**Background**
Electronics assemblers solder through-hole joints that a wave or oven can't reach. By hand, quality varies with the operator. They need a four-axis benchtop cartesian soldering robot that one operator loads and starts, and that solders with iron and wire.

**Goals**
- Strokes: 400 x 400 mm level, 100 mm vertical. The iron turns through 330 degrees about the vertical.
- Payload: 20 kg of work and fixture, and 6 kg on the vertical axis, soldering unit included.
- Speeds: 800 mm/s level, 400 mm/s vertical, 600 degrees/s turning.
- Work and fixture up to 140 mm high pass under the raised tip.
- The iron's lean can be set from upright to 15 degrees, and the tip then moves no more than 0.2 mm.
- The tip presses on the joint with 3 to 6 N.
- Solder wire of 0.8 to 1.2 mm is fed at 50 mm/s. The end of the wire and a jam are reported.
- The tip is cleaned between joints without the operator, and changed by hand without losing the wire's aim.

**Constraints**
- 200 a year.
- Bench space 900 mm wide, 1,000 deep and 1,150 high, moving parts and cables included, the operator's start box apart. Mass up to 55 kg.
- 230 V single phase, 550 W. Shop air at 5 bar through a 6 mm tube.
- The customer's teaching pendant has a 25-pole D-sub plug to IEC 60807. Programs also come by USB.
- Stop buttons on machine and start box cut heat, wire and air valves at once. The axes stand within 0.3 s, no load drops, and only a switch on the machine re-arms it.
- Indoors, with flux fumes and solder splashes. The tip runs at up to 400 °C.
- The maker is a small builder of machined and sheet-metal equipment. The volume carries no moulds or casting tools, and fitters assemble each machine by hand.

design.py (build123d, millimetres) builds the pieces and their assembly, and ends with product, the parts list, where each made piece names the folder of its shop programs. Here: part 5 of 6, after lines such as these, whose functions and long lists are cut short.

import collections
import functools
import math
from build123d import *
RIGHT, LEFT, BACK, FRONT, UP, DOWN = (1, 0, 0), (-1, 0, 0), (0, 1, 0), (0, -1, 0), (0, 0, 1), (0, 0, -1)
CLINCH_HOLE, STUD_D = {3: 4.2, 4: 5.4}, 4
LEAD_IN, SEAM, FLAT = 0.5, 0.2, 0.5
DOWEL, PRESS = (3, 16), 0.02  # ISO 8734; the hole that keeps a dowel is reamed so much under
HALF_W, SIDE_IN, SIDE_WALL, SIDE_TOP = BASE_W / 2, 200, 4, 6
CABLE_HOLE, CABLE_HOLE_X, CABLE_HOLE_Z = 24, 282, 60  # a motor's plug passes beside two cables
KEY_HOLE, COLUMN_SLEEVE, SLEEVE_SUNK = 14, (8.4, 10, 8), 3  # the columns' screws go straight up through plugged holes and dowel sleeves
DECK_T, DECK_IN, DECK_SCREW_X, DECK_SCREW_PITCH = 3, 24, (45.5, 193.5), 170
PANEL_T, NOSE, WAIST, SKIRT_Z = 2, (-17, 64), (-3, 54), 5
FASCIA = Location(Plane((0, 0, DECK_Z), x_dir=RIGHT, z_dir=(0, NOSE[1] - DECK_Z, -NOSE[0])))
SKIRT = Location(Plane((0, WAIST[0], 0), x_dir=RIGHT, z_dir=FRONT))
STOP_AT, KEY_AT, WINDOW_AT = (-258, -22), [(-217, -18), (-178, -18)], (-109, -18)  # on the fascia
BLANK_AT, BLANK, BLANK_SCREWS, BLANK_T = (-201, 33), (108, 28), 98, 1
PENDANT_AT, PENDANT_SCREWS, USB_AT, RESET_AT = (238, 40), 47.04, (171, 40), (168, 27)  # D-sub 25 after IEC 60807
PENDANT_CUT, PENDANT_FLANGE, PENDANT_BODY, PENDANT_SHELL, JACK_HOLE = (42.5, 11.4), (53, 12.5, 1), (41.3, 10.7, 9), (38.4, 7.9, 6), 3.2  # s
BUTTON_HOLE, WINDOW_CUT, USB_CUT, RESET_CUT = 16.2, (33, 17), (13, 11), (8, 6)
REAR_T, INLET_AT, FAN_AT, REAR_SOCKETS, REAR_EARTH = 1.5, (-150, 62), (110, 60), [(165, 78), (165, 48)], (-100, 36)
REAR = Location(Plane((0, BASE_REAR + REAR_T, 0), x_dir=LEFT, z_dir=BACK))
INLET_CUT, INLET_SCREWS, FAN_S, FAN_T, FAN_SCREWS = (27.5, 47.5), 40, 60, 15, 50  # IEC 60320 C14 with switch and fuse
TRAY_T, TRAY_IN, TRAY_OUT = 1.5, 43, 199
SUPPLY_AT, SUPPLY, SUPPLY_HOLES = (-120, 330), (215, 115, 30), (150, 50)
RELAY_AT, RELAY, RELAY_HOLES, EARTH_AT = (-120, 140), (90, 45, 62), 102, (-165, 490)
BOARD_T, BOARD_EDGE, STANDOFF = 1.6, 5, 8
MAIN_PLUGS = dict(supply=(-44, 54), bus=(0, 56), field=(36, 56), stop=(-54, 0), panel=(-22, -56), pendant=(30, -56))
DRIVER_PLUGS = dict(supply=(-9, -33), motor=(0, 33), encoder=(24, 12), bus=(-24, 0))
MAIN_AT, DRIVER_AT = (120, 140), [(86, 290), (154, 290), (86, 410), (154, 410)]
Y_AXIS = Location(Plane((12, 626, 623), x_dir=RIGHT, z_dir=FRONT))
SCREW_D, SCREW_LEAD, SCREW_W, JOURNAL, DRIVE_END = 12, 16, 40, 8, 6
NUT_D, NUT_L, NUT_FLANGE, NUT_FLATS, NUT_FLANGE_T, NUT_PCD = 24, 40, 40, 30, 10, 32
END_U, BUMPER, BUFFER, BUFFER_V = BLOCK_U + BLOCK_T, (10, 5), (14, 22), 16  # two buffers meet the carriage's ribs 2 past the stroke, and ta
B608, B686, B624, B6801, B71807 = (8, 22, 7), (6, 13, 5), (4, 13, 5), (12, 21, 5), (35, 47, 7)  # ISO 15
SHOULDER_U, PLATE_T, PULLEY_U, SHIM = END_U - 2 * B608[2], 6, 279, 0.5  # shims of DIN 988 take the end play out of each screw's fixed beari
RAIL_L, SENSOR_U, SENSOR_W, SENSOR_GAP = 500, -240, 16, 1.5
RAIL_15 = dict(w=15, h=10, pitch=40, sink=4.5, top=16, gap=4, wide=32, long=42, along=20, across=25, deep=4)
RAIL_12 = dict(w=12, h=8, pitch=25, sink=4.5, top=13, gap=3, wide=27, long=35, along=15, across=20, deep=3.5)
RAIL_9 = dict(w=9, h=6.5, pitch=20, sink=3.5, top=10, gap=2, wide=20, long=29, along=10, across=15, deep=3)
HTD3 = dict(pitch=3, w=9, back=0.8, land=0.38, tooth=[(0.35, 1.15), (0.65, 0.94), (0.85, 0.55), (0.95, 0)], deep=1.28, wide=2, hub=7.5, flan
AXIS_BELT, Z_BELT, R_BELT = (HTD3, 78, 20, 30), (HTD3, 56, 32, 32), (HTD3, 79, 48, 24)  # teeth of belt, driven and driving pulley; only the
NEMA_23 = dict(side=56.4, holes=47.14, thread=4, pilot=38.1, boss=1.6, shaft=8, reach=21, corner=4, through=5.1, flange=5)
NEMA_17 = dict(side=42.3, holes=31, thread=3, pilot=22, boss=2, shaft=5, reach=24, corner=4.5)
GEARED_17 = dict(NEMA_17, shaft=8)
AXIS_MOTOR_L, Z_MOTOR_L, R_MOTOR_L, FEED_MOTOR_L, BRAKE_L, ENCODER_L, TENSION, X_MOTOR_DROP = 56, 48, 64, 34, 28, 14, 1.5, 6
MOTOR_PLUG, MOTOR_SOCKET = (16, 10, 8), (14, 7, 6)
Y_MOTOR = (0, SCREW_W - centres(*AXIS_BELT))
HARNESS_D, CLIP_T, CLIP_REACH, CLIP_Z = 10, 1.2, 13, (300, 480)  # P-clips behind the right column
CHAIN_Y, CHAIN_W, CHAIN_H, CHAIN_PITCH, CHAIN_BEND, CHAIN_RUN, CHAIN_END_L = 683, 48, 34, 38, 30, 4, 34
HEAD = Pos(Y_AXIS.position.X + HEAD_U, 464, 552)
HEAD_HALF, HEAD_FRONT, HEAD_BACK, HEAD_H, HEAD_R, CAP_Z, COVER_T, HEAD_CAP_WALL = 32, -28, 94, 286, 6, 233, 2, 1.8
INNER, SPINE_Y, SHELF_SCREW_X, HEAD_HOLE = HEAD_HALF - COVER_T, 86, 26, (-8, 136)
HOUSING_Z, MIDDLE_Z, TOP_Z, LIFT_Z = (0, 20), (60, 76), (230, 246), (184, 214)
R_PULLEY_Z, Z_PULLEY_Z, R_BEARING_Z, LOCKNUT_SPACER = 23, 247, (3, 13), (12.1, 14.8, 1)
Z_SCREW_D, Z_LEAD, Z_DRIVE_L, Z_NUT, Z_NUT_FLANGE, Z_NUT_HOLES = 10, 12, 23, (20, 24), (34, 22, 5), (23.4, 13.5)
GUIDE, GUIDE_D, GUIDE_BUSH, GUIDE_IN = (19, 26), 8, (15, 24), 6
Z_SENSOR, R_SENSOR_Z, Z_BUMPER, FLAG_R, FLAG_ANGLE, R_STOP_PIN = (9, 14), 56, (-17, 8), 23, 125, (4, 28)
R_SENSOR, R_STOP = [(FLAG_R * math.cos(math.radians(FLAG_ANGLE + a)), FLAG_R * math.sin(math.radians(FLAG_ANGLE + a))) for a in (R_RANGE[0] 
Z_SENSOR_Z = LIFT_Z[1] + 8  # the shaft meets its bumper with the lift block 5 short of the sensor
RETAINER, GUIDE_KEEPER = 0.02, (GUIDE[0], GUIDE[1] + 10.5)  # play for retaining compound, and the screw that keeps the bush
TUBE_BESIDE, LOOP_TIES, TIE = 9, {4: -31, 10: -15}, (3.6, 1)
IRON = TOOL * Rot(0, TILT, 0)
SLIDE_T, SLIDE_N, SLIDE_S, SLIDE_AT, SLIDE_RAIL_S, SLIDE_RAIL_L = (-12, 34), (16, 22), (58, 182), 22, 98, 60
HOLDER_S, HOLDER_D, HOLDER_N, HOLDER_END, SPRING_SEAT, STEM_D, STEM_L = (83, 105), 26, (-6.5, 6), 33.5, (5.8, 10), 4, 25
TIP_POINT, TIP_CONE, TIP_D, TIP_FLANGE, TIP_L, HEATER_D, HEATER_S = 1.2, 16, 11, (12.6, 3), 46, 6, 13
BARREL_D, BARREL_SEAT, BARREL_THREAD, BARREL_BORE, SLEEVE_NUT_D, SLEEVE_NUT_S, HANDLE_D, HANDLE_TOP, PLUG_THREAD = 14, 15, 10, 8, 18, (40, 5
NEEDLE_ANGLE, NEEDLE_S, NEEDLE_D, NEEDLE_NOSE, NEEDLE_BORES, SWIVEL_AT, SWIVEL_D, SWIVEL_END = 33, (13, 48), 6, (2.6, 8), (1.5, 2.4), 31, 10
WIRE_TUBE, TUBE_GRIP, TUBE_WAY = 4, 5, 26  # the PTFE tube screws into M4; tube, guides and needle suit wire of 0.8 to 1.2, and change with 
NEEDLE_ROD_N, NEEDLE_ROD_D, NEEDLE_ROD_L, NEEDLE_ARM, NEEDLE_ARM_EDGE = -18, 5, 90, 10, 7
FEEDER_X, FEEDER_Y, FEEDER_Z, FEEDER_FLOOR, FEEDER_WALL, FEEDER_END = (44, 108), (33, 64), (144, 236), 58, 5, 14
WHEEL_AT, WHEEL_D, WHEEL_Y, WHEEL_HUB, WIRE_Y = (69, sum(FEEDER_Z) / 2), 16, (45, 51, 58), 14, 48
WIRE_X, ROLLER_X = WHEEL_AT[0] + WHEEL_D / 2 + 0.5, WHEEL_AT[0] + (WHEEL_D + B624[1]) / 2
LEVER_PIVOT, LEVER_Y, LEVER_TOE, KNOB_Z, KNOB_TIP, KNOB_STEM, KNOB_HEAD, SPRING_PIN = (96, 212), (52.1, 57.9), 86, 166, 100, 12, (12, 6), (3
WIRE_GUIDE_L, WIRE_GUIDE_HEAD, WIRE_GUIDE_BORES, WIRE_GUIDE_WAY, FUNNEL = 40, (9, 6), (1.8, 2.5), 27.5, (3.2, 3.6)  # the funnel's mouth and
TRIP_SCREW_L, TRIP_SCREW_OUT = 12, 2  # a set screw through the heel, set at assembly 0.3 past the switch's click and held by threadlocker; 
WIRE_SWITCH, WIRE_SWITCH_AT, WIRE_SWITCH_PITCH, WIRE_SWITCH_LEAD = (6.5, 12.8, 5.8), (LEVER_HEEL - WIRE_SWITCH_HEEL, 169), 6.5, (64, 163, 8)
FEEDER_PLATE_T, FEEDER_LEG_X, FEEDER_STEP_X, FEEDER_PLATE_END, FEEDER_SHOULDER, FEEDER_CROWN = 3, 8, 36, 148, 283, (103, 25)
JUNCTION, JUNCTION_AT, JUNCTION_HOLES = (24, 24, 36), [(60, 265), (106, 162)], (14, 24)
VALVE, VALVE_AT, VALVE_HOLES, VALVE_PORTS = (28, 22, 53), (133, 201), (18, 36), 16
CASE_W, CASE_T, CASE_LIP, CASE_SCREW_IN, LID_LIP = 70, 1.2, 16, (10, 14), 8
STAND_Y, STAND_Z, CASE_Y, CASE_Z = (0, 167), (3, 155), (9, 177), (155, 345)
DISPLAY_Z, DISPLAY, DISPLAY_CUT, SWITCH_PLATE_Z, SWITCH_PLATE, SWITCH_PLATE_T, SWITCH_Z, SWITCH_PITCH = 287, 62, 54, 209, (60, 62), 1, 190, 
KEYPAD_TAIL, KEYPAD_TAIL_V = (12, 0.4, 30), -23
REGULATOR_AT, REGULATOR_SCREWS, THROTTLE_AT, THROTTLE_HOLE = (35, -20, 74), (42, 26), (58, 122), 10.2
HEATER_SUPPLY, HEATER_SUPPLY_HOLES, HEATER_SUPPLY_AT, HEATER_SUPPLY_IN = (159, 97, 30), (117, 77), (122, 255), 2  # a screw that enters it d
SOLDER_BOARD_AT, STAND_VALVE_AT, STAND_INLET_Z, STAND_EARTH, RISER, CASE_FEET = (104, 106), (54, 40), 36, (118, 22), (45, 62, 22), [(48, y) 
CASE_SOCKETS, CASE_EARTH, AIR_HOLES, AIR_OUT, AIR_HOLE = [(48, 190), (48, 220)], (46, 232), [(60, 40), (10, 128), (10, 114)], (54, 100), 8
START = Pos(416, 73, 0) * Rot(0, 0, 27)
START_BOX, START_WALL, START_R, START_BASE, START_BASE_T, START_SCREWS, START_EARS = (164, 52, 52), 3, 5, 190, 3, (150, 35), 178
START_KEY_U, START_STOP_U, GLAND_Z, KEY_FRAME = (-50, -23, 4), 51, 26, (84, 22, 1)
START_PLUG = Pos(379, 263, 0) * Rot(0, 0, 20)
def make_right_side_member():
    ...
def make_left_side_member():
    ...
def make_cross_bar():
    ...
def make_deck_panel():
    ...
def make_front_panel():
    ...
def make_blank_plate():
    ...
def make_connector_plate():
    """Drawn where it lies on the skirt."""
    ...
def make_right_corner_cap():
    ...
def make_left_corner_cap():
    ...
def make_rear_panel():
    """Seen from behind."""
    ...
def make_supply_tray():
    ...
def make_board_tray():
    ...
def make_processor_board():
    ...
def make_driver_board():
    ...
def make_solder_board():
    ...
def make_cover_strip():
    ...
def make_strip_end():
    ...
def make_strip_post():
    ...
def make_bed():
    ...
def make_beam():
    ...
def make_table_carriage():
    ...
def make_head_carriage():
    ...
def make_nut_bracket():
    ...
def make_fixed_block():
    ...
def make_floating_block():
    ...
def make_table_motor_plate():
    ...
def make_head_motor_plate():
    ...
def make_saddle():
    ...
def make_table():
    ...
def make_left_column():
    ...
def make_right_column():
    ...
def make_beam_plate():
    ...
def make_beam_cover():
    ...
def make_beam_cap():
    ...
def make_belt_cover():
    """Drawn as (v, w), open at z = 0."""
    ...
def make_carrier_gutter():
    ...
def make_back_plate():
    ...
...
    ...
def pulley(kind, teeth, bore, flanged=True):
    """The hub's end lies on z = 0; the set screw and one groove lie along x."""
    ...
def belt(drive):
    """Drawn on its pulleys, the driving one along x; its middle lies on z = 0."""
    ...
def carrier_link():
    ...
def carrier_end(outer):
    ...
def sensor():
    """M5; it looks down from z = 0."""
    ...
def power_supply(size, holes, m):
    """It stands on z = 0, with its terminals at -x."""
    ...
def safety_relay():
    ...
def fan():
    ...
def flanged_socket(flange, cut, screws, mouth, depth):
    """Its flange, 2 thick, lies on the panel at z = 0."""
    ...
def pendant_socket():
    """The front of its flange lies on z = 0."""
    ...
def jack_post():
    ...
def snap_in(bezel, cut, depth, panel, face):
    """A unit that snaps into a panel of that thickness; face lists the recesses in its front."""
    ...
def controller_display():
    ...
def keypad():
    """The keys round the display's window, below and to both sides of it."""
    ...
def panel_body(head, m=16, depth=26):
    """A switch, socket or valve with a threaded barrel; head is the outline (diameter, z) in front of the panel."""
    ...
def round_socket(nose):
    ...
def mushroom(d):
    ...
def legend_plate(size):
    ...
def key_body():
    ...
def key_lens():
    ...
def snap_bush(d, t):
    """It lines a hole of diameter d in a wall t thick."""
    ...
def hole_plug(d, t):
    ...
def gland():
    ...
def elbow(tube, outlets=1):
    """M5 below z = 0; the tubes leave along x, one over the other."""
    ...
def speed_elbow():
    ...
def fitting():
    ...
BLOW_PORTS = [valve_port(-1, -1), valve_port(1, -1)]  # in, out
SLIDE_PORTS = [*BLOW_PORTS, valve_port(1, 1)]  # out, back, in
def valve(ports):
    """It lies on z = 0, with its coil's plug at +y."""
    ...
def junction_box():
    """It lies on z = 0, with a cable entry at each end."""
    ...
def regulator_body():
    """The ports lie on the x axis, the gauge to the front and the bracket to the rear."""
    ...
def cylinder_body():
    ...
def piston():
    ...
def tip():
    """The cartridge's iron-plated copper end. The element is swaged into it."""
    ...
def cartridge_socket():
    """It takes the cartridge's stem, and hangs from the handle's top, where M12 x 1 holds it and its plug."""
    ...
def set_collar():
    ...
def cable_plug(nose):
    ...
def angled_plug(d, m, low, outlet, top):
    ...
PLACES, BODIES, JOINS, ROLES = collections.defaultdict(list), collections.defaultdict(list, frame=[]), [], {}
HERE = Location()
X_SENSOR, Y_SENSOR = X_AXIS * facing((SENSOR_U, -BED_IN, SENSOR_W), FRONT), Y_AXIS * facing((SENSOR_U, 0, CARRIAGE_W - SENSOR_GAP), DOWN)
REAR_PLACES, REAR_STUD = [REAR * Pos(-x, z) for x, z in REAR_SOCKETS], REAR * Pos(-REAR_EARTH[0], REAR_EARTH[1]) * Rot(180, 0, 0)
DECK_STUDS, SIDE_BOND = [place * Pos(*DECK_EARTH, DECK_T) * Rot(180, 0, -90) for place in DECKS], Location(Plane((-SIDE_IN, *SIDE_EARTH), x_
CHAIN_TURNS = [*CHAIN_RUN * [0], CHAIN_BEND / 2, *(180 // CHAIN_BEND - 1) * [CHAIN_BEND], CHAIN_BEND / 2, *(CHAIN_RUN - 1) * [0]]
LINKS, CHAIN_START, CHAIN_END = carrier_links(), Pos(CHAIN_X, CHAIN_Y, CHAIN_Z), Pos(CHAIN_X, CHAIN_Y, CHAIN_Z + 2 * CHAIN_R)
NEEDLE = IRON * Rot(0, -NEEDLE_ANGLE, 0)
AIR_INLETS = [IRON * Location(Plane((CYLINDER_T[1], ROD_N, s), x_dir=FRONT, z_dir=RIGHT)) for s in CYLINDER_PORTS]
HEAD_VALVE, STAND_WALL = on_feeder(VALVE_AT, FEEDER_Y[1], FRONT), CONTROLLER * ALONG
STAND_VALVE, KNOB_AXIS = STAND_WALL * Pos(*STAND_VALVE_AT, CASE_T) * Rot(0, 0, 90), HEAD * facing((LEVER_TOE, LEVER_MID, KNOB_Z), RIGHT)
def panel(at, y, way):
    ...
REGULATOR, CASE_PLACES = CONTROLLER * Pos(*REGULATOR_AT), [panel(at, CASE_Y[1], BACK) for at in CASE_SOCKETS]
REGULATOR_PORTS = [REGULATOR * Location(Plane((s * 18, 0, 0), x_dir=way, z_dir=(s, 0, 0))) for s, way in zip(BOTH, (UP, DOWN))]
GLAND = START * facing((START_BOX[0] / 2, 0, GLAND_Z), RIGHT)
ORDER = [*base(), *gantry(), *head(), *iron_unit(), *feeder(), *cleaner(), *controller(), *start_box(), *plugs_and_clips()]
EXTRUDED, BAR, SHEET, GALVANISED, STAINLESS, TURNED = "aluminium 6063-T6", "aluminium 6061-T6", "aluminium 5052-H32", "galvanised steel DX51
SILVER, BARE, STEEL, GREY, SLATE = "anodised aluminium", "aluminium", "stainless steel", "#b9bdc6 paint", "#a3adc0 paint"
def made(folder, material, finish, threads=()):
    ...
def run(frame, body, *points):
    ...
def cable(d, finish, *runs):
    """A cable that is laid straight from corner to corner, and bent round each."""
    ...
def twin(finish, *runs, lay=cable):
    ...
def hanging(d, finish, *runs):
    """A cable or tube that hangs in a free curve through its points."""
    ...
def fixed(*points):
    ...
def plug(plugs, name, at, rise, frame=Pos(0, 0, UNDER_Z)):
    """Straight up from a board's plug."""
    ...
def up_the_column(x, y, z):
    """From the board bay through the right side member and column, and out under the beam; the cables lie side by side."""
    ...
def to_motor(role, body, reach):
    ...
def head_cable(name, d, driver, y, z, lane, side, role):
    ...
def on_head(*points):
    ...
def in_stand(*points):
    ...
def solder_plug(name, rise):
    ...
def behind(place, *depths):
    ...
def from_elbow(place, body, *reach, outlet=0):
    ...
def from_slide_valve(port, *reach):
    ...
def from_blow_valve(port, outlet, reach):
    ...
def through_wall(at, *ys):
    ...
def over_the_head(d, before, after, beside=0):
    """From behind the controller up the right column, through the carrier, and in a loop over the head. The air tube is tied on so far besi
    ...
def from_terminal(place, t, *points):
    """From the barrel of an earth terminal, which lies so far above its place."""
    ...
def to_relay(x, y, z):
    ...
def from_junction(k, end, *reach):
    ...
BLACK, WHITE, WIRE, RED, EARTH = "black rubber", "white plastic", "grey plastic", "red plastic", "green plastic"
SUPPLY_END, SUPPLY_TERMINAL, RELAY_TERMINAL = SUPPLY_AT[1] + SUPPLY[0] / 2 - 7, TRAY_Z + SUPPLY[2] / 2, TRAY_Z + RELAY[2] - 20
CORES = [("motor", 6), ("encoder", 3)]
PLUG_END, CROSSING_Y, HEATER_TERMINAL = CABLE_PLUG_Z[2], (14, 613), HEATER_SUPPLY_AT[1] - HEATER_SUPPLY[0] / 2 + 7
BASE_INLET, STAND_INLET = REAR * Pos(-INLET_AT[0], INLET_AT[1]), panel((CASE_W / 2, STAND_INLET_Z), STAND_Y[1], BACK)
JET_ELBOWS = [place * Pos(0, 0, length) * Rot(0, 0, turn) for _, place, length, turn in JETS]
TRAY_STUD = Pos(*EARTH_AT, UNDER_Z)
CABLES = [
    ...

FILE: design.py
    *[cable(3, WIRE, plug(DRIVER_PLUGS, "bus", DRIVER_AT[a], 22), plug(DRIVER_PLUGS, "bus", DRIVER_AT[b], 22)[::-1]) for a, b in ((1, 0), (0, 2), (2, 3))],
    cable(4, WIRE, behind(FASCIA * Pos(*STOP_AT), 25, 29), fixed((-235, 19, 62), (-159, 19, 62), (-159, 70, 86), (-159, RELAY_AT[1] - 12, 86), (-159, RELAY_AT[1] - 12, RELAY_TERMINAL))),
    cable(3, WIRE, fixed((-159, RELAY_AT[1] + 12, RELAY_TERMINAL), (-159, RELAY_AT[1] + 12, 94), (-140, 22, 94), (66, 22, 94), (66, 100, 60)), plug(MAIN_PLUGS, "stop", MAIN_AT, 30)[::-1]),
    *[lead for k, (at, depth) in enumerate(zip((*KEY_AT, WINDOW_AT), (26, 26, 14))) for lead in twin(WIRE, behind(FASCIA * Pos(*at), depth, depth + 5), fixed((at[0] + 25, 21, 48 + 4 * k), (98, 21, 48 + 4 * k)), plug(MAIN_PLUGS, "panel", MAIN_AT, 20 + 4 * k)[::-1])],
    *[lead for at, depth in ((PENDANT_AT, PENDANT_BODY[2]), (USB_AT, 14 - BLANK_T)) for lead in twin(WIRE, behind(SKIRT * Pos(*at), depth, 22), fixed((160, 22, 46), (150, 50, 52)), plug(MAIN_PLUGS, "pendant", MAIN_AT, 22)[::-1])],
    *twin(WIRE, behind(SKIRT * Pos(*RESET_AT), 12 - BLANK_T, 22), fixed((140, 19, 29), (-156, 19, 29)), to_relay(-156, -18, 78)),
    cable(3, WIRE, behind(SKIRT * Pos(PENDANT_AT[0] - 12, PENDANT_AT[1]), PENDANT_BODY[2], 27), fixed((180, 24, 36), (-162, 24, 36)), to_relay(-162, -18, 82)),
    cable(3, WIRE, behind(FASCIA * Pos(KEY_AT[0][0] + 4, KEY_AT[0][1]), 26, 30), fixed((-190, 24, 70), (-163, 24, 70)), to_relay(-163, -6, 91)),
    cable(2.5, EARTH, from_terminal(SIDE_BOND, 0, (36, 0, 24)), fixed((EARTH_AT[0] + 30, EARTH_AT[1] + 16, 40)), from_terminal(TRAY_STUD, TRAY_T)[::-1]),
    cable(2.5, EARTH, from_terminal(DECK_STUDS[1], DECK_T, (90, 0, 14), (90, -30, 30)), fixed((EARTH_AT[0] + 34, EARTH_AT[1] - 12, 60)), from_terminal(TRAY_STUD, TRAY_T)[::-1]),
    cable(2.5, EARTH, from_terminal(DECK_STUDS[0], DECK_T, (60, 0, 6)), fixed((160, 560, 94), (70, CROSSING_Y[1] + 14, 98), (-60, CROSSING_Y[1] + 20, 98), (-128, CROSSING_Y[1] + 18, 92)), from_terminal(REAR_STUD, REAR_T)[::-1]),
    *[cable(d, WIRE, behind(place, depth, depth + 22), fixed((190, 520, z), (190, 240, z)), plug(MAIN_PLUGS, "field", MAIN_AT, z - 29.6)[::-1]) for d, place, depth, z in ((4, REAR_PLACES[0], 16, 84), (4, REAR_PLACES[1], 16, 48), (4, REAR * Pos(-FAN_AT[0] - 20, FAN_AT[1] + 20), REAR_T + FAN_T, 78))],
    *[cable(d, finish, behind(place * Pos(4, 0), 16, 44), fixed((182, 520, z), (182, 25, z), (-146, 25, z), (x, 70, 96), (x, RELAY_AT[1], 96), (x, RELAY_AT[1], RELAY_TERMINAL))) for place, d, finish, z, x in zip(REAR_PLACES, (3, 4), (WIRE, RED), (82, 68), (-156, -162))],
    cable(6, BLACK, plug(DRIVER_PLUGS, "motor", DRIVER_AT[0], 52), fixed((62, 500, 92), (62, CROSSING_Y[1] + 20, 92), (-125, CROSSING_Y[1] + 20, 97), (-135, 560, 84)), to_motor("table", "frame", 56)),
    cable(2.5, WIRE, behind(X_SENSOR, -SENSOR_L, -SENSOR_L - 12), fixed((110, 200, 54)), plug(DRIVER_PLUGS, "encoder", DRIVER_AT[0], 24)[::-1]),
    *[cable(d, BLACK, plug(DRIVER_PLUGS, name, DRIVER_AT[1], 26), fixed((176, 380, 56), (150, 580, 56)), up_the_column(230, 0, -4.5),
            fixed((210, 630, 552)), to_motor("head", "frame", 66)) for name, d in CORES],
    cable(2.5, WIRE, behind(Y_SENSOR, -SENSOR_L, -SENSOR_L - 6), run(Y_AXIS, "frame", (SENSOR_U + 30, -28, -22), (170, -28, -18), (178, 8, Y_MOTOR[1]), (END_U - AXIS_MOTOR_L - ENCODER_L - MOTOR_PLUG[2], 8, Y_MOTOR[1]))),
    *[head_cable(*cores, 2, 4, 2.3, -12, -1, "lift") for cores in CORES], *[head_cable(*cores, 3, -4, 2.3, -3, 1, "turn") for cores in CORES],
    cable(2, WIRE, run(HEAD, "head", (*R_SENSOR, R_SENSOR_Z + SENSOR_L), (*R_SENSOR, 104), (26, -8, 104), (26, 4, 78), (26, 46, 78), (26, 56, 130), (MOTOR_PLUG[1] / 2, 56, 130))),
    cable(2, WIRE, run(HEAD, "head", (*Z_SENSOR, Z_SENSOR_Z + SENSOR_L), (*Z_SENSOR, 270), (INNER - 7, 0, 270), (INNER - 7, 0, 225), (26, 46, 225), (26, 56, 147), (MOTOR_PLUG[1] / 2, 56, 147))),
    # The soldering controller's cables
    cable(5, BLACK, behind(STAND_INLET, 26, 40), in_stand((52, 100, 60), (RISER[0] + 4, RISER[1], 100), (RISER[0] + 4, RISER[1], HEATER_TERMINAL + 8), (45, 110, HEATER_TERMINAL + 8), (CASE_T + HEATER_SUPPLY[2] / 2, 110, HEATER_TERMINAL))),
    cable(2.5, EARTH, behind(STAND_INLET * Pos(8, -14), 26, 32), in_stand((12, 142, 14), (4, STAND_EARTH[0] + 24, STAND_EARTH[1]), (3.2, STAND_EARTH[0] + 16, STAND_EARTH[1]))),
    cable(4, RED, solder_plug("supply", 26), in_stand((RISER[0] - 5, RISER[1], 140), (RISER[0] - 5, RISER[1], HEATER_TERMINAL - 8), (40, 90, HEATER_TERMINAL - 8), (CASE_T + HEATER_SUPPLY[2] / 2, 90, HEATER_TERMINAL))),
    *[cable(4, WIRE, solder_plug(name, 46), in_stand((RISER[0], RISER[1] + y, 122), (RISER[0], RISER[1] + y, CASE_SOCKETS[k][1] + 12)), behind(CASE_PLACES[k], 40, 16)) for name, y, k in (("link", -6, 0), ("stop", -2, 0), ("heater", 6, 1), ("head", 2, 1), ("feeder", 2, 1))],
    cable(2.5, EARTH, in_stand((3.2, CASE_EARTH[0], CASE_EARTH[1] - 16), (4, CASE_EARTH[0], CASE_EARTH[1] - 26), (CASE_SOCKETS[1][0] + 6, 60, CASE_SOCKETS[1][1] - 14)), behind(CASE_PLACES[1] * Pos(-4, 0), 40, 16)),
    cable(2, WIRE, solder_plug("keypad", 24), in_stand((RISER[0] - 6, RISER[1] + 4, 125), (RISER[0] - 6, RISER[1] + 4, DISPLAY_Z + KEYPAD_TAIL_V)),
          behind(panel((CASE_W / 2, DISPLAY_Z + KEYPAD_TAIL_V), CASE_Y[0] - 4, FRONT), KEYPAD_TAIL[2] + 10, KEYPAD_TAIL[2])),
    cable(2.5, EARTH, in_stand((3.2, CASE_EARTH[0], CASE_EARTH[1] - 16), (4, CASE_EARTH[0], CASE_EARTH[1] - 24), (RISER[0] + 4, RISER[1] - 5, 176), (RISER[0] + 4, RISER[1] - 5, 80), (14, 128, 46), (4, STAND_EARTH[0] + 24, STAND_EARTH[1]), (3.2, STAND_EARTH[0] + 16, STAND_EARTH[1]))),
    *[lead for at, depth in (((CASE_W / 2, DISPLAY_Z), 22), *[(at, 25) for at in SWITCHES]) for lead in twin(
        WIRE, solder_plug("panel", 20), in_stand((RISER[0] - 4, RISER[1] - 5, 125), (RISER[0] - 4, RISER[1] - 5, at[1])), behind(panel(at, CASE_Y[0], FRONT), depth + 8, depth))],
    *twin(WIRE, solder_plug("valve", 22), in_stand((30, 10, 60)), run(STAND_VALVE, "frame", *[(-VALVE_PORTS / 2, VALVE[2] / 2 + y, VALVE[1] / 2) for y in (16, 8)])),
    cable(6, BLACK, behind(CASE_PLACES[0], -PLUG_END, -PLUG_END - 24), fixed((290, 806, 60), (REAR_SOCKETS[1][0], 760, REAR_SOCKETS[1][1])), behind(REAR_PLACES[1], -PLUG_END - 24, -PLUG_END)),
    over_the_head(HARNESS_D, [behind(CASE_PLACES[1], -PLUG_END, -PLUG_END - 56)], [from_junction(0, 1, 14)[::-1]]),
    # On the head
    cable(6, BLACK, from_junction(0, -1, 8), run(HEAD, "head", (100, 79, 215)), from_junction(1, 1, 14)[::-1]),
    cable(4, WIRE, run(HEAD, "head", (JUNCTION_AT[1][0] - 6, FEEDER_REAR + JUNCTION[1], 166), (104, 117, 166)), to_motor("feed", "head", 35)),
    *twin(WIRE, run(HEAD, "head", (WIRE_SWITCH_AT[0] - 1.5, LEVER_MID - 1, WIRE_SWITCH_LEAD[1]), *[(WIRE_SWITCH_LEAD[0], y, WIRE_SWITCH_LEAD[1]) for y in (LEVER_MID - 1, 79)], (JUNCTION_AT[1][0] - JUNCTION[0] / 2, 79, WIRE_SWITCH_LEAD[1]))),
    *twin(BLACK, run(HEAD, "head", (JUNCTION_AT[0][0] + 12, 79, 272), (84, 79, 276), (104, 76, 296), (127, 71, 292), (133, 58, 266)), run(HEAD_VALVE, "head", *[(-VALVE_PORTS / 2, VALVE[2] / 2 + y, VALVE[1] / 2) for y in (16, 8)]), lay=hanging),
    hanging(7, BLACK, from_junction(1, -1, 14), on_head((87, 538, 590), (71, 535, 552), (28, 538, 530)), run(HERE, "quill", (-36, 556, 522), (-108, 552, 525), (-154, 512, 511), (-148, 438, 491), (-82, 372, 482), (-20, 358, 490), (38, 362, 514), (78, 378, 524), (104, 412, 506), (108, 452, 478)),
            run(IRON, "iron", (48, 0, PLUG_S[1]), (PLUG_REACH, 0, PLUG_S[1]))),
    hanging(WIRE_TUBE, WHITE, run(HEAD, "head", *[(WIRE_X, WIRE_Y, FEEDER_Z[0] - WIRE_GUIDE_HEAD[1] - drop) for drop in (0, 14)]), on_head((58, 514, 630), (48, 512, 568), (18, 508, 526)),
            run(HERE, "quill", (-40, 508, 512), (-88, 526, 508), (-138, 540, 496), (-192, 540, 506), (-214, 500, 521), (-186, 458, 519), (-142, 452, 478), (-100, 458, 436)), run(NEEDLE, "needle", (0, 0, NEEDLE_S[1] + 50), (0, 0, NEEDLE_S[1]))),
    # Air: the shop's 6 mm tube goes into the regulator, and from there to the blow valve's inlet; there it branches, and runs on beside the harness to the slide valve
    cable(4, WHITE, from_elbow(REGULATOR_PORTS[1], "frame", 34), through_wall(AIR_HOLES[0], -8, 30), from_blow_valve(0, 0, 44)[::-1]),
    over_the_head(4, [from_blow_valve(0, 1, 46), through_wall(AIR_OUT, 140, 215), behind(CASE_PLACES[1] * Pos(-9, 0), -PLUG_END - 10, -PLUG_END - 56)],
                  [run(HEAD, "head", (62, 92, 312), (76, 96, 292), (100, 84, 296), (126, 71, 299), (139, 57, 272)), from_slide_valve(2, 12)[::-1]], TUBE_BESIDE),
    # The slide valve works the cylinder both ways, through a twin tube; at rest it holds the iron up
    *[hanging(4, WHITE, from_slide_valve(k, 14), on_head((106 + 5 * k, 530, 618), (88 + 5 * k, 542, 564), (40, 556, 538 + 4 * k)),
              run(HERE, "quill", *[(x, y, z - 4.2 * k) for x, y, z in ((-40, 568, 516), (-116, 518, 518), (-122, 430, 512), (-40, 364, 510), (60, 384, 500))], (112 + 4 * k, 430, 462 - 10 * k), (98, 418, 424 - 22 * k), (60 - 4 * k, 424, 431 - 24 * k)),
              from_elbow(inlet, "slide", 30)[::-1]) for k, inlet in enumerate(AIR_INLETS)],
    # The blow valve feeds the tip jet, and through the throttle the curtain jet, which chills the blown solder in the bin
    hanging(4, WHITE, from_blow_valve(1, 1, 26), in_stand((52, 96, 62), (46, 62, 104), (24, 36, 130)), through_wall(AIR_HOLES[1], 10, -6), fixed((300, 525, 142), (285, 497, 176), (281, 488, 212), (276, 475, 226)), from_elbow(JET_ELBOWS[1], "frame", 26)[::-1]),
    cable(4, WHITE, from_blow_valve(1, 0, 42), in_stand((THROTTLE_AT[0], 60, 80)), through_wall(THROTTLE_AT, 50, 24)),
    hanging(4, WHITE, in_stand((THROTTLE_AT[0] - 4, 20, THROTTLE_AT[1]), (36, 28, 118)), through_wall(AIR_HOLES[2], 12, -6), fixed((306, 530, 122), (296, 490, 142)), from_elbow(JET_ELBOWS[0], "frame", 30)[::-1]),
    *[lead for u in (*START_KEY_U, START_STOP_U) for lead in twin(WIRE, run(START, "frame", (u, 0, START_BOX[2] - 25), (u, 0, 12), (64, 0, 12), (64, 0, GLAND_Z)), behind(GLAND, 8))],
    hanging(8, BLACK, behind(GLAND, 8, -GLAND_L, -GLAND_L - 10), fixed(
        (546, 172, 14), (548, 226, 5), (511, 268, 4), (452, 279, 4), (406, 250, 4), (376, 208, 4), (420, 160, 4), (495, 156, 4), (530, 195, 4), (522, 236, 4), (490, 259, 4), (450, 264, 4), (414, 240, 4), (398, 205, 4),
        (432, 174, 4), (495, 168, 9), (536, 200, 13), (520, 250, 13), (464, 280, 15)), run(START_PLUG, "frame", *[(PLUG_REACH + x, 0, START_PLUG_Z[1]) for x in (14, 0)])),
]


def carrier_at(steps):
    turns = [CHAIN_TURNS[k + steps] if 0 <= k + steps < len(LINKS) else 0 for k in range(len(LINKS))]
    return {"Y": 2 * CHAIN_PITCH * steps, **{f"link {k + 1}": turn - CHAIN_TURNS[k] for k, turn in enumerate(turns) if k not in (6, 7)}}


if __name__ == "__main__":
    assembly = Compound(children=[
        *[place * make_bed() for place in PLACES["Bed"]],  # Bed
        *[place * make_right_side_member() for place in PLACES["Right side member"]],  # Right side member
        *[place * make_left_side_member() for place in PLACES["Left side member"]],  # Left side member
        *[place * make_cross_bar() for place in PLACES["Cross bar"]],  # Cross bar
        *[place * make_supply_tray() for place in PLACES["Supply tray"]],  # Supply tray
        *[place * make_board_tray() for place in PLACES["Board tray"]],  # Board tray
        *[place * make_rear_panel() for place in PLACES["Rear panel"]],  # Rear panel
        *[place * make_front_panel() for place in PLACES["Front panel"]],  # Front panel
        *[place * make_blank_plate() for place in PLACES["Blank plate"]],  # Blank plate
        *[place * make_connector_plate() for place in PLACES["Connector plate"]],  # Connector plate
        *[place * make_right_corner_cap() for place in PLACES["Right corner cap"]],  # Right corner cap
        *[place * make_left_corner_cap() for place in PLACES["Left corner cap"]],  # Left corner cap
        *[place * make_deck_panel() for place in PLACES["Deck panel"]],  # Deck panel
        *[place * make_cover_strip() for place in PLACES["Cover strip"]],  # Cover strip
        *[place * make_strip_end() for place in PLACES["Strip end"]],  # Strip end
        *[place * make_strip_post() for place in PLACES["Strip post"]],  # Strip post
        *[place * make_processor_board() for place in PLACES["Processor board"]],  # Processor board
        *[place * make_driver_board() for place in PLACES["Driver board"]],  # Driver board
        *[place * make_solder_board() for place in PLACES["Solder board"]],  # Solder board
        *[place * make_table_carriage() for place in PLACES["Table carriage"]],  # Table carriage
        *[place * make_head_carriage() for place in PLACES["Head carriage"]],  # Head carriage
        *[place * make_nut_bracket() for place in PLACES["Nut bracket"]],  # Nut bracket
        *[place * make_fixed_block() for place in PLACES["Fixed block"]],  # Fixed block
        *[place * make_floating_block() for place in PLACES["Floating block"]],  # Floating block
        *[place * make_table_motor_plate() for place in PLACES["Table motor plate"]],  # Table motor plate
        *[place * make_head_motor_plate() for place in PLACES["Head motor plate"]],  # Head motor plate
        *[place * make_saddle() for place in PLACES["Saddle"]],  # Saddle
        *[place * make_table() for place in PLACES["Table"]],  # Table
        *[place * make_left_column() for place in PLACES["Left column"]],  # Left column
        *[place * make_right_column() for place in PLACES["Right column"]],  # Right column
        *[place * make_beam_plate() for place in PLACES["Beam plate"]],  # Beam plate
        *[place * make_beam() for place in PLACES["Beam"]],  # Beam
        *[place * make_beam_cover() for place in PLACES["Beam cover"]],  # Beam cover
        *[place * make_beam_cap() for place in PLACES["Beam cap"]],  # Beam cap
        *[place * make_belt_cover() for place in PLACES["Belt cover"]],  # Belt cover
        *[place * make_carrier_gutter() for place in PLACES["Carrier gutter"]],  # Carrier gutter
        *[place * make_carrier_arm() for place in PLACES["Carrier arm"]],  # Carrier arm
        *[place * make_back_plate() for place in PLACES["Back plate"]],  # Back plate
        *[place * make_spline_housing() for place in PLACES["Spline housing"]],  # Spline housing
        *[place * make_turn_motor_bracket() for place in PLACES["Turn motor bracket"]],  # Turn motor bracket
        *[place * make_middle_plate() for place in PLACES["Middle plate"]],  # Middle plate
        *[place * make_top_plate() for place in PLACES["Top plate"]],  # Top plate
        *[place * make_lift_block() for place in PLACES["Lift block"]],  # Lift block
        *[place * make_spline_sleeve() for place in PLACES["Spline sleeve"]],  # Spline sleeve
        *[place * make_bearing_spacer() for place in PLACES["Bearing spacer"]],  # Bearing spacer
        *[place * make_spline_spacer() for place in PLACES["Spline spacer"]],  # Spline spacer
        *[place * make_preload_nut() for place in PLACES["Preload nut"]],  # Preload nut
        *[place * make_home_collar() for place in PLACES["Home collar"]],  # Home collar
        *[place * make_head_cover() for place in PLACES["Head cover"]],  # Head cover
        *[place * make_head_cap() for place in PLACES["Head cap"]],  # Head cap
        *[place * make_hub() for place in PLACES["Hub"]],  # Hub
        *[place * make_cable_disc() for place in PLACES["Cable disc"]],  # Cable disc
        *[place * make_tool_post() for place in PLACES["Tool post"]],  # Tool post
        *[place * make_arc_bracket() for place in PLACES["Arc bracket"]],  # Arc bracket
        *[place * make_slide_base() for place in PLACES["Slide base"]],  # Slide base
        *[place * make_iron_holder() for place in PLACES["Iron holder"]],  # Iron holder
        *[place * make_barrel() for place in PLACES["Barrel"]],  # Barrel
        *[place * make_handle() for place in PLACES["Handle"]],  # Handle
        *[place * make_sleeve_nut() for place in PLACES["Sleeve nut"]],  # Sleeve nut
        *[place * make_needle_stop() for place in PLACES["Needle stop"]],  # Needle stop
        *[place * make_needle_arm() for place in PLACES["Needle arm"]],  # Needle arm
        *[place * make_needle_swivel() for place in PLACES["Needle swivel"]],  # Needle swivel
        *[place * make_needle() for place in PLACES["Needle"]],  # Needle
        *[place * make_feeder_bracket() for place in PLACES["Feeder bracket"]],  # Feeder bracket
        *[place * make_feeder_body() for place in PLACES["Feeder body"]],  # Feeder body
        *[place * make_feed_wheel() for place in PLACES["Feed wheel"]],  # Feed wheel
        *[place * make_feeder_lever() for place in PLACES["Feeder lever"]],  # Feeder lever
        *[place * make_force_knob() for place in PLACES["Force knob"]],  # Force knob
        *[place * make_wire_guide() for place in PLACES["Wire guide"]],  # Wire guide
        *[place * make_feeder_door() for place in PLACES["Feeder door"]],  # Feeder door
        *[place * make_spool_post() for place in PLACES["Spool post"]],  # Spool post
        *[place * make_spool_spindle() for place in PLACES["Spool spindle"]],  # Spool spindle
        *[place * make_spool_collar() for place in PLACES["Spool collar"]],  # Spool collar
        *[place * make_cleaner_shelf() for place in PLACES["Cleaner shelf"]],  # Cleaner shelf

        *[place * make_cleaner_hood() for place in PLACES["Cleaner hood"]],  # Cleaner hood
        *[place * make_cleaner_bin() for place in PLACES["Cleaner bin"]],  # Cleaner bin
        *[place * make_curtain_jet() for place in PLACES["Curtain jet"]],  # Curtain jet
        *[place * make_tip_jet() for place in PLACES["Tip jet"]],  # Tip jet
        *[place * make_stand() for place in PLACES["Stand"]],  # Stand
        *[place * make_stand_lid() for place in PLACES["Stand lid"]],  # Stand lid
        *[place * make_controller_case() for place in PLACES["Controller case"]],  # Controller case
        *[place * make_controller_lid() for place in PLACES["Controller lid"]],  # Controller lid
        *[place * make_switch_plate() for place in PLACES["Switch plate"]],  # Switch plate
        *[place * make_hanger() for place in PLACES["Hanger"]],  # Hanger
        *[place * make_start_box() for place in PLACES["Start box"]],  # Start box
        *[place * make_start_base() for place in PLACES["Start base"]],  # Start base
        *[place * make_key_frame() for place in PLACES["Key frame"]],  # Key frame
        *[place * make_contact_spring() for place in PLACES["Contact spring"]],  # Contact spring
        *[place * make_lever_spring() for place in PLACES["Lever spring"]],  # Lever spring
        *[place * inner_ring(B608) for place in PLACES["Bearing 708 inner ring"]],  # Bearing 708 inner ring
        *[place * outer_ring(B608) for place in PLACES["Bearing 708 outer ring"]],  # Bearing 708 outer ring
        *[place * inner_ring(B608) for place in PLACES["Bearing 608 inner ring"]],  # Bearing 608 inner ring
        *[place * outer_ring(B608) for place in PLACES["Bearing 608 outer ring"]],  # Bearing 608 outer ring
        *[place * inner_ring(B686) for place in PLACES["Bearing 686 inner ring"]],  # Bearing 686 inner ring
        *[place * outer_ring(B686) for place in PLACES["Bearing 686 outer ring"]],  # Bearing 686 outer ring
        *[place * inner_ring(B624) for place in PLACES["Bearing 624 inner ring"]],  # Bearing 624 inner ring
        *[place * outer_ring(B624) for place in PLACES["Bearing 624 outer ring"]],  # Bearing 624 outer ring
        *[place * inner_ring(B6801) for place in PLACES["Bearing 6801 inner ring"]],  # Bearing 6801 inner ring
        *[place * outer_ring(B6801) for place in PLACES["Bearing 6801 outer ring"]],  # Bearing 6801 outer ring
        *[place * inner_ring(B71807) for place in PLACES["Bearing 71807 inner ring"]],  # Bearing 71807 inner ring
        *[place * outer_ring(B71807) for place in PLACES["Bearing 71807 outer ring"]],  # Bearing 71807 outer ring
        *[place * rail(RAIL_15, RAIL_L) for place in PLACES["Rail 15"]],  # Rail 15
        *[place * runner(RAIL_15) for place in PLACES["Runner 15"]],  # Runner 15
        *[place * rail(RAIL_12, RAIL_L) for place in PLACES["Rail 12"]],  # Rail 12
        *[place * runner(RAIL_12) for place in PLACES["Runner 12"]],  # Runner 12
        *[place * rail(RAIL_9, SLIDE_RAIL_L) for place in PLACES["Rail 9"]],  # Rail 9
        *[place * runner(RAIL_9) for place in PLACES["Runner 9"]],  # Runner 9
        *[place * ball_screw(SCREW_D, SHOULDER_U, (JOURNAL, -SHOULDER_U, 10), True) for place in PLACES["Axis ball screw"]],  # Axis ball screw
        *[place * ball_nut(SCREW_D, (NUT_D, NUT_L - NUT_FLANGE_T), (NUT_FLANGE, NUT_FLATS, NUT_FLANGE_T), 2 * [NUT_PCD / math.sqrt(2)], 4) for place in PLACES["Axis ball nut"]],  # Axis ball nut
        *[place * ball_screw(Z_SCREW_D, Z_SHOULDER, (B686[0], MIDDLE_Z[1], B686[2]), False, Z_DRIVE_L) for place in PLACES["Lift ball screw"]],  # Lift ball screw
        *[place * ball_nut(Z_SCREW_D, (Z_NUT[0], Z_NUT[1] - Z_NUT_FLANGE[2]), Z_NUT_FLANGE, Z_NUT_HOLES, 3) for place in PLACES["Lift ball nut"]],  # Lift ball nut
        *[place * spline_shaft() for place in PLACES["Spline shaft"]],  # Spline shaft
        *[place * spline_nut() for place in PLACES["Spline nut"]],  # Spline nut
        *[place * pin(GUIDE_D - RETAINER, TOP_Z[0] - MIDDLE_Z[1] + 2 * GUIDE_IN) for place in PLACES["Guide rod"]],  # Guide rod
        *[place * ring(GUIDE_D + GAP, *GUIDE_BUSH) for place in PLACES["Guide bush"]],  # Guide bush
        *[place * stator(NEMA_23, AXIS_MOTOR_L) for place in PLACES["Axis motor stator"]],  # Axis motor stator
        *[place * rotor(NEMA_23, AXIS_MOTOR_L) for place in PLACES["Axis motor rotor"]],  # Axis motor rotor
        *[place * encoder(46) for place in PLACES["Axis motor encoder"]],  # Axis motor encoder
        *[place * stator(NEMA_17, Z_MOTOR_L) for place in PLACES["Lift motor stator"]],  # Lift motor stator
        *[place * rotor(NEMA_17, Z_MOTOR_L) for place in PLACES["Lift motor rotor"]],  # Lift motor rotor
        *[place * motor_back(41, BRAKE_L) for place in PLACES["Lift motor brake"]],  # Lift motor brake
        *[place * encoder(38) for place in PLACES["Lift motor encoder"]],  # Lift motor encoder
        *[place * stator(GEARED_17, R_MOTOR_L) for place in PLACES["Turn motor stator"]],  # Turn motor stator
        *[place * rotor(GEARED_17, R_MOTOR_L) for place in PLACES["Turn motor rotor"]],  # Turn motor rotor
        *[place * encoder(38) for place in PLACES["Turn motor encoder"]],  # Turn motor encoder
        *[place * stator(NEMA_17, FEED_MOTOR_L) for place in PLACES["Feed motor stator"]],  # Feed motor stator
        *[place * rotor(NEMA_17, FEED_MOTOR_L) for place in PLACES["Feed motor rotor"]],  # Feed motor rotor
        *[place * encoder(38) for place in PLACES["Feed motor encoder"]],  # Feed motor encoder
        *[place * motor_plug() for place in PLACES["Motor plug"]],  # Motor plug
        *[place * pulley(HTD3, 20, 6) for place in PLACES["Pulley 20"]],  # Pulley 20
        *[place * pulley(HTD3, 30, 8, False) for place in PLACES["Pulley 30"]],  # Pulley 30
        *[place * pulley(HTD3, 32, 6) for place in PLACES["Lift screw pulley"]],  # Lift screw pulley
        *[place * pulley(HTD3, 32, 5, False) for place in PLACES["Lift motor pulley"]],  # Lift motor pulley
        *[place * pulley(HTD3, 48, 35) for place in PLACES["Pulley 48"]],  # Pulley 48
        *[place * pulley(HTD3, 24, 8, False) for place in PLACES["Pulley 24"]],  # Pulley 24
        *[place * belt(AXIS_BELT) for place in PLACES["Axis belt"]],  # Axis belt
        *[place * belt(Z_BELT) for place in PLACES["Lift belt"]],  # Lift belt
        *[place * belt(R_BELT) for place in PLACES["Spline belt"]],  # Spline belt
        *[place * bumper(BUMPER) for place in PLACES["Bumper"]],  # Bumper
        *[place * bumper(BUFFER) for place in PLACES["Buffer"]],  # Buffer
        *[place * sensor() for place in PLACES["Home sensor"]],  # Home sensor
        *[place * sensor() for place in PLACES["Turn sensor"]],  # Turn sensor
        *[place * wire_switch() for place in PLACES["Wire switch"]],  # Wire switch
        *[place * ring(16, B608[1] - SEAM, SHIM) for place in PLACES["Shim ring"]],  # Shim ring
        *[place * nut(8, *LOCKNUT) for place in PLACES["Locknut M8x1"]],  # Locknut M8x1
        *[place * nut(12, 18, 6) for place in PLACES["Shaft locknut"]],  # Shaft locknut
        *[place * ring(*LOCKNUT_SPACER) for place in PLACES["Locknut spacer"]],  # Locknut spacer
        *[place * pin(*DOWEL) for place in PLACES["Dowel 3x16"]],  # Dowel 3x16
        *[place * pin(*R_STOP_PIN) for place in PLACES["Stop pin"]],  # Stop pin
        *[place * ring(*COLUMN_SLEEVE) for place in PLACES["Dowel sleeve"]],  # Dowel sleeve
        *[place * pin(NEEDLE_ROD_D, NEEDLE_ROD_L) for place in PLACES["Needle rod"]],  # Needle rod
        *[place * set_collar() for place in PLACES["Set collar"]],  # Set collar
        *[place * p_clip() for place in PLACES["P-clip"]],  # P-clip
        *[place * cable_tie() for place in PLACES["Cable tie"]],  # Cable tie
        *[place * cable_plug(HARNESS_NOSE) for place in PLACES["Cable plug"]],  # Cable plug
        *[place * cable_plug(LINK_NOSE) for place in PLACES["Link plug"]],  # Link plug
        *[place * carrier_link() for place in PLACES["Carrier link"]],  # Carrier link
        *[place * carrier_end(False) for place in PLACES["Carrier fixed end"]],  # Carrier fixed end
        *[place * carrier_end(True) for place in PLACES["Carrier moving end"]],  # Carrier moving end
        *[place * foot() for place in PLACES["Foot"]],  # Foot
        *[place * power_supply(SUPPLY, SUPPLY_HOLES, 4) for place in PLACES["Drive supply"]],  # Drive supply
        *[place * power_supply(HEATER_SUPPLY, HEATER_SUPPLY_HOLES, 3) for place in PLACES["Heater supply"]],  # Heater supply
        *[place * safety_relay() for place in PLACES["Safety relay"]],  # Safety relay
        *[place * fan() for place in PLACES["Fan"]],  # Fan
        *[place * flanged_socket((48, 56), INLET_CUT, INLET_SCREWS, [(0, -11, 23, 18, 3), (0, 14, 19, 12, 1)], 26) for place in PLACES["Mains inlet"]],  # Mains inlet
        *[place * pendant_socket() for place in PLACES["Pendant socket"]],  # Pendant socket
        *[place * jack_post() for place in PLACES["Jack post"]],  # Jack post
        *[place * snap_in((38, 22, 2), WINDOW_CUT, 14, PANEL_T, [(0, 0, 32, 16, 1)]) for place in PLACES["Status display"]],  # Status display
        *[place * snap_in((16, 14, 1.5), USB_CUT, 14, BLANK_T, [(0, 0, 9, 8, 1)]) for place in PLACES["USB socket"]],  # USB socket
        *[place * snap_in((11, 9, 1.5), RESET_CUT, 12, BLANK_T, [(0, 0, 4)]) for place in PLACES["Reset switch"]],  # Reset switch
        *[place * controller_display() for place in PLACES["Controller display"]],  # Controller display
        *[place * keypad() for place in PLACES["Controller keypad"]],  # Controller keypad
        *[place * round_socket(HARNESS_NOSE) for place in PLACES["Start socket"]],  # Start socket
        *[place * round_socket(HARNESS_NOSE) for place in PLACES["Cable socket"]],  # Cable socket
        *[place * round_socket(LINK_NOSE) for place in PLACES["Link socket"]],  # Link socket
        *[place * key_body() for place in PLACES["Black key body"]],  # Black key body
        *[place * key_lens() for place in PLACES["Black key lens"]],  # Black key lens
        *[place * key_body() for place in PLACES["Green key body"]],  # Green key body
        *[place * key_lens() for place in PLACES["Green key lens"]],  # Green key lens
        *[place * key_body() for place in PLACES["Red key body"]],  # Red key body
        *[place * key_lens() for place in PLACES["Red key lens"]],  # Red key lens
        *[place * key_body() for place in PLACES["Orange key body"]],  # Orange key body
        *[place * key_lens() for place in PLACES["Orange key lens"]],  # Orange key lens
        *[place * panel_body([(21, 0), (21, 5)]) for place in PLACES["Large stop body"]],  # Large stop body
        *[place * mushroom(40) for place in PLACES["Large stop head"]],  # Large stop head
        *[place * legend_plate((52, 42)) for place in PLACES["Large stop plate"]],  # Large stop plate
        *[place * panel_body([(21, 0), (21, 5)]) for place in PLACES["Small stop body"]],  # Small stop body
        *[place * mushroom(30) for place in PLACES["Small stop head"]],  # Small stop head
        *[place * legend_plate((32, 36)) for place in PLACES["Small stop plate"]],  # Small stop plate
        *[place * ring(16, *PANEL_NUT) for place in PLACES["Panel nut"]],  # Panel nut
        *[place * gland() for place in PLACES["Gland"]],  # Gland
        *[place * nut(16, 22, 5) for place in PLACES["Gland nut"]],  # Gland nut
        *[place * snap_bush(CABLE_HOLE, SIDE_WALL) for place in PLACES["Grommet 24x4"]],  # Grommet 24x4
        *[place * snap_bush(CABLE_HOLE, SIDE_TOP) for place in PLACES["Grommet 24x6"]],  # Grommet 24x6
        *[place * snap_bush(CABLE_HOLE, HEAD_BACK - SPINE_Y) for place in PLACES["Grommet 24x8"]],  # Grommet 24x8
        *[place * snap_bush(RISER[2], CASE_T) for place in PLACES["Grommet 22x1"]],  # Grommet 22x1
        *[place * snap_bush(AIR_HOLE, CASE_T) for place in PLACES["Grommet 8x1"]],  # Grommet 8x1
        *[place * snap_bush(WIRE_SWITCH_LEAD[2], FEEDER_PLATE_T) for place in PLACES["Grommet 8x3"]],  # Grommet 8x3
        *[place * hole_plug(KEY_HOLE, SIDE_WALL) for place in PLACES["Hole plug"]],  # Hole plug
        *[place * ring_terminal() for place in PLACES["Earth terminal"]],  # Earth terminal
        *[place * junction_box() for place in PLACES["Junction box"]],  # Junction box
        *[place * valve(SLIDE_PORTS) for place in PLACES["Slide valve"]],  # Slide valve
        *[place * valve(BLOW_PORTS) for place in PLACES["Blow valve"]],  # Blow valve
        *[place * elbow(4, 2) for place in PLACES["Double elbow"]],  # Double elbow
        *[place * speed_elbow() for place in PLACES["Speed elbow"]],  # Speed elbow
        *[place * fitting() for place in PLACES["Fitting"]],  # Fitting
        *[place * elbow(4) for place in PLACES["Elbow 4"]],  # Elbow 4
        *[place * elbow(6) for place in PLACES["Elbow 6"]],  # Elbow 6
        *[place * regulator_body() for place in PLACES["Regulator body"]],  # Regulator body
        *[place * revolved((0, 16), (20, 16), (20, 22), (31, 22), (31, 30), (28, 32), (27, 64, 3), (0, 64)) for place in PLACES["Regulator knob"]],  # Regulator knob
        *[place * revolved((0, -49), (6, -49), (6, -54), (28, -54, 9), (30, -22), (33, -22), (33, -16), (24, -16), (24, -10), (0, -10)) for place in PLACES["Regulator bowl"]],  # Regulator bowl
        *[place * revolved((0, -65), (10, -65, 1), (10, -54), (6, -54), (6, -50), (0, -50)) for place in PLACES["Regulator drain"]],  # Regulator drain
        *[place * revolved((0, -5), (10, -5), (10, 4), (27, 4), (27, 16, 1), (24, 16), (24, 14.5), (0, 14.5)) for place in PLACES["Regulator gauge"]],  # Regulator gauge
        *[place * panel_body([(14, 0), (14, 3), (8, 3), (8, 6), (13, 6), (13, 15)], 10, 24) for place in PLACES["Throttle"]],  # Throttle
        *[place * nut(10, 14, 3) for place in PLACES["Throttle nut"]],  # Throttle nut
        *[place * cylinder_body() for place in PLACES["Cylinder body"]],  # Cylinder body
        *[place * piston() for place in PLACES["Cylinder piston"]],  # Cylinder piston
        *[place * tip() for place in PLACES["Tip"]],  # Tip
        *[place * pin(HEATER_D, ELEMENT_TOP - HEATER_S, HEATER_S) for place in PLACES["Heater"]],  # Heater
        *[place * pin(HEATER_D - 1, CONTACT_S[1] - ELEMENT_TOP, ELEMENT_TOP) for place in PLACES["Cold stem"]],  # Cold stem
        *[place * cartridge_socket() for place in PLACES["Cartridge socket"]],  # Cartridge socket
        *[place * angled_plug(PLUG_D, PLUG_THREAD, *PLUG_S) for place in PLACES["Iron plug"]],  # Iron plug
        *[place * angled_plug(22, 16, *START_PLUG_Z) for place in PLACES["Start plug"]],  # Start plug
        *[place * collared_screw(3, 7, (STEM_D - 0.02, STEM_L), (7, 3)) for place in PLACES["Shoulder screw 4x25"]],  # Shoulder screw 4x25
        *[place * collared_screw(3, 5, (STEM_D - 0.04, 6), (7, 3)) for place in PLACES["Pivot screw 4x6"]],  # Pivot screw 4x6
        *[place * collared_screw(3, 6, (9, 0.8), (5.5, 3)) for place in PLACES["Keeper screw M3x6"]],  # Keeper screw M3x6
        *[place * thumb_screw(6) for place in PLACES["Thumb screw M3x6"]],  # Thumb screw M3x6
        *[place * slot_nut() for place in PLACES["Slot nut"]],  # Slot nut
        *[place * circlip() for place in PLACES["Circlip"]],  # Circlip
        *[place * ring(4.1, 6.8, LEVER_Y[0] - WIRE_Y - B624[2] / 2) for place in PLACES["Roller washer"]],  # Roller washer
        *[place * nut(4, 7, 5) for place in PLACES["Locknut M4"]],  # Locknut M4
        *[place * ring(4.3, 9, WASHER_T) for place in PLACES["Washer M4"]],  # Washer M4
        *[place * ring(4.3, 9, THIN_WASHER_T) for place in PLACES["Wave washer M4"]],  # Wave washer M4
        *[place * ring(4.3, 8, THIN_WASHER_T) for place in PLACES["Toothed washer M4"]],  # Toothed washer M4
        *[place * nut(12, 18, 6) for place in PLACES["Locknut M12x1"]],  # Locknut M12x1
        *[place * nut(5, 8, 2.5) for place in PLACES["Thin nut M5"]],  # Thin nut M5
        *[place * clinch_nut(3) for place in PLACES["Clinch nut M3"]],  # Clinch nut M3
        *[place * clinch_nut(4) for place in PLACES["Clinch nut M4"]],  # Clinch nut M4
        *[place * ring(3, CLINCH_HOLE[3], STANDOFF) for place in PLACES["Standoff M3x8"]],  # Standoff M3x8
        *[place * revolved((0, 0), (STUD_D, 0), (STUD_D, 11.5), (3, 12), (0, 12)) for place in PLACES["Stud M4x12"]],  # Stud M4x12
        *[place * ring(3, 4, 4, -4) for place in PLACES["Insert M3x4"]],  # Insert M3x4
        *[place * revolved((0, -3), (8.4, -3), (10, 0), (0, 0)) for place in PLACES["Stick-on foot"]],  # Stick-on foot
        *[place * screw("ISO7380", 3, 3) for place in PLACES["Button screw M3x3"]],  # Button screw M3x3
        *[place * screw("ISO7380", 3, 5) for place in PLACES["Button screw M3x5"]],  # Button screw M3x5
        *[place * screw("ISO7380", 3, 6) for place in PLACES["Button screw M3x6"]],  # Button screw M3x6
        *[place * screw("ISO7380", 3, 8) for place in PLACES["Button screw M3x8"]],  # Button screw M3x8
        *[place * screw("ISO7380", 3, 30) for place in PLACES["Button screw M3x30"]],  # Button screw M3x30
        *[place * screw("ISO7380", 4, 5) for place in PLACES["Button screw M4x5"]],  # Button screw M4x5
        *[place * screw("ISO7380", 4, 6) for place in PLACES["Button screw M4x6"]],  # Button screw M4x6
        *[place * screw("ISO7380", 4, 8) for place in PLACES["Button screw M4x8"]],  # Button screw M4x8
        *[place * screw("ISO7380", 4, 10) for place in PLACES["Button screw M4x10"]],  # Button screw M4x10
        *[place * screw("ISO7380", 4, 12) for place in PLACES["Button screw M4x12"]],  # Button screw M4x12
        *[place * screw("ISO7380", 4, 14) for place in PLACES["Button screw M4x14"]],  # Button screw M4x14
        *[place * screw("ISO7380", 4, 16) for place in PLACES["Button screw M4x16"]],  # Button screw M4x16
        *[place * screw("ISO7380", 5, 10) for place in PLACES["Button screw M5x10"]],  # Button screw M5x10
        *[place * screw("ISO7380", 5, 12) for place in PLACES["Button screw M5x12"]],  # Button screw M5x12
        *[place * screw("ISO4762", 2, 10) for place in PLACES["Cap screw M2x10"]],  # Cap screw M2x10
        *[place * screw("ISO4762", 3, 5) for place in PLACES["Cap screw M3x5"]],  # Cap screw M3x5
        *[place * screw("ISO4762", 3, 6) for place in PLACES["Cap screw M3x6"]],  # Cap screw M3x6
        *[place * screw("ISO4762", 3, 8) for place in PLACES["Cap screw M3x8"]],  # Cap screw M3x8
        *[place * screw("ISO4762", 3, 10) for place in PLACES["Cap screw M3x10"]],  # Cap screw M3x10
        *[place * screw("ISO4762", 3, 12) for place in PLACES["Cap screw M3x12"]],  # Cap screw M3x12
        *[place * screw("ISO4762", 3, 25) for place in PLACES["Cap screw M3x25"]],  # Cap screw M3x25
        *[place * screw("ISO4762", 3, 30) for place in PLACES["Cap screw M3x30"]],  # Cap screw M3x30
        *[place * screw("ISO4762", 4, 10) for place in PLACES["Cap screw M4x10"]],  # Cap screw M4x10
        *[place * screw("ISO4762", 4, 14) for place in PLACES["Cap screw M4x14"]],  # Cap screw M4x14
        *[place * screw("ISO4762", 4, 16) for place in PLACES["Cap screw M4x16"]],  # Cap screw M4x16
        *[place * screw("ISO4762", 4, 18) for place in PLACES["Cap screw M4x18"]],  # Cap screw M4x18
        *[place * screw("ISO4762", 4, 20) for place in PLACES["Cap screw M4x20"]],  # Cap screw M4x20
        *[place * screw("ISO4762", 4, 30) for place in PLACES["Cap screw M4x30"]],  # Cap screw M4x30
        *[place * screw("ISO4762", 5, 16) for place in PLACES["Cap screw M5x16"]],  # Cap screw M5x16
        *[place * screw("ISO4762", 5, 25) for place in PLACES["Cap screw M5x25"]],  # Cap screw M5x25
        *[place * screw("ISO4762", 6, 16) for place in PLACES["Cap screw M6x16"]],  # Cap screw M6x16
        *[place * screw("ISO4762", 8, 30) for place in PLACES["Cap screw M8x30"]],  # Cap screw M8x30
        *[place * screw("ISO10642", 3, 8) for place in PLACES["Countersunk screw M3x8"]],  # Countersunk screw M3x8
        *[place * screw("ISO10642", 3, 10) for place in PLACES["Countersunk screw M3x10"]],  # Countersunk screw M3x10
        *[place * screw("ISO10642", 3, 12) for place in PLACES["Countersunk screw M3x12"]],  # Countersunk screw M3x12
        *[place * screw("ISO10642", 3, 25) for place in PLACES["Countersunk screw M3x25"]],  # Countersunk screw M3x25
        *[place * screw("ISO10642", 4, 14) for place in PLACES["Countersunk screw M4x14"]],  # Countersunk screw M4x14
        *[place * screw("ISO10642", 4, 16) for place in PLACES["Countersunk screw M4x16"]],  # Countersunk screw M4x16
        *[place * screw("ISO10642", 5, 16) for place in PLACES["Countersunk screw M5x16"]],  # Countersunk screw M5x16
        *[place * screw("ISO10642", 6, 25) for place in PLACES["Countersunk screw M6x25"]],  # Countersunk screw M6x25
        *[place * screw("ISO10642", 8, 25) for place in PLACES["Countersunk screw M8x25"]],  # Countersunk screw M8x25
        *[place * screw("ISO4026", 3, 4) for place in PLACES["Set screw M3x4"]],  # Set screw M3x4
        *[place * screw("ISO4026", 3, 8) for place in PLACES["Set screw M3x8"]],  # Set screw M3x8
        *[place * screw("ISO4026", 3, TRIP_SCREW_L) for place in PLACES["Set screw M3x12"]],  # Set screw M3x12
        *[place * screw("ISO4026", 4, 6) for place in PLACES["Set screw M4x6"]],  # Set screw M4x6
        *[place * screw("ISO4026", 5, 6) for place in PLACES["Set screw M5x6"]],  # Set screw M5x6
    ])

    product = {
        "name": "Four-axis benchtop soldering robot",
        "yearly": 200,
        "pieces": {
            "Bed": made("bed", EXTRUDED, BARE),
            "Right side member": made("right_side_member", EXTRUDED, SILVER),
            "Left side member": made("left_side_member", EXTRUDED, SILVER),
            "Cross bar": made("cross_bar", BAR, BARE),
            "Supply tray": made("supply_tray", GALVANISED, "zinc steel"),
            "Board tray": made("board_tray", GALVANISED, "zinc steel"),
            "Rear panel": made("rear_panel", GALVANISED, "zinc steel"),
            "Front panel": made("front_panel", SHEET, SILVER),
            "Blank plate": made("blank_plate", SHEET, SILVER),
            "Connector plate": made("connector_plate", SHEET, SILVER),
            "Right corner cap": made("right_corner_cap", "PA12", GREY),
            "Left corner cap": made("left_corner_cap", "PA12", GREY),
            "Deck panel": made("deck_panel", SHEET, SILVER),
            "Cover strip": made("cover_strip", EXTRUDED, SILVER),
            "Strip end": made("strip_end", BAR, SILVER),
            "Strip post": made("strip_post", BAR, BARE),
            "Processor board": made("processor_board", "FR4", "green plastic"),
            "Driver board": made("driver_board", "FR4", "green plastic"),
            "Solder board": made("solder_board", "FR4", "green plastic"),
            "Table carriage": made("table_carriage", BAR, BARE),
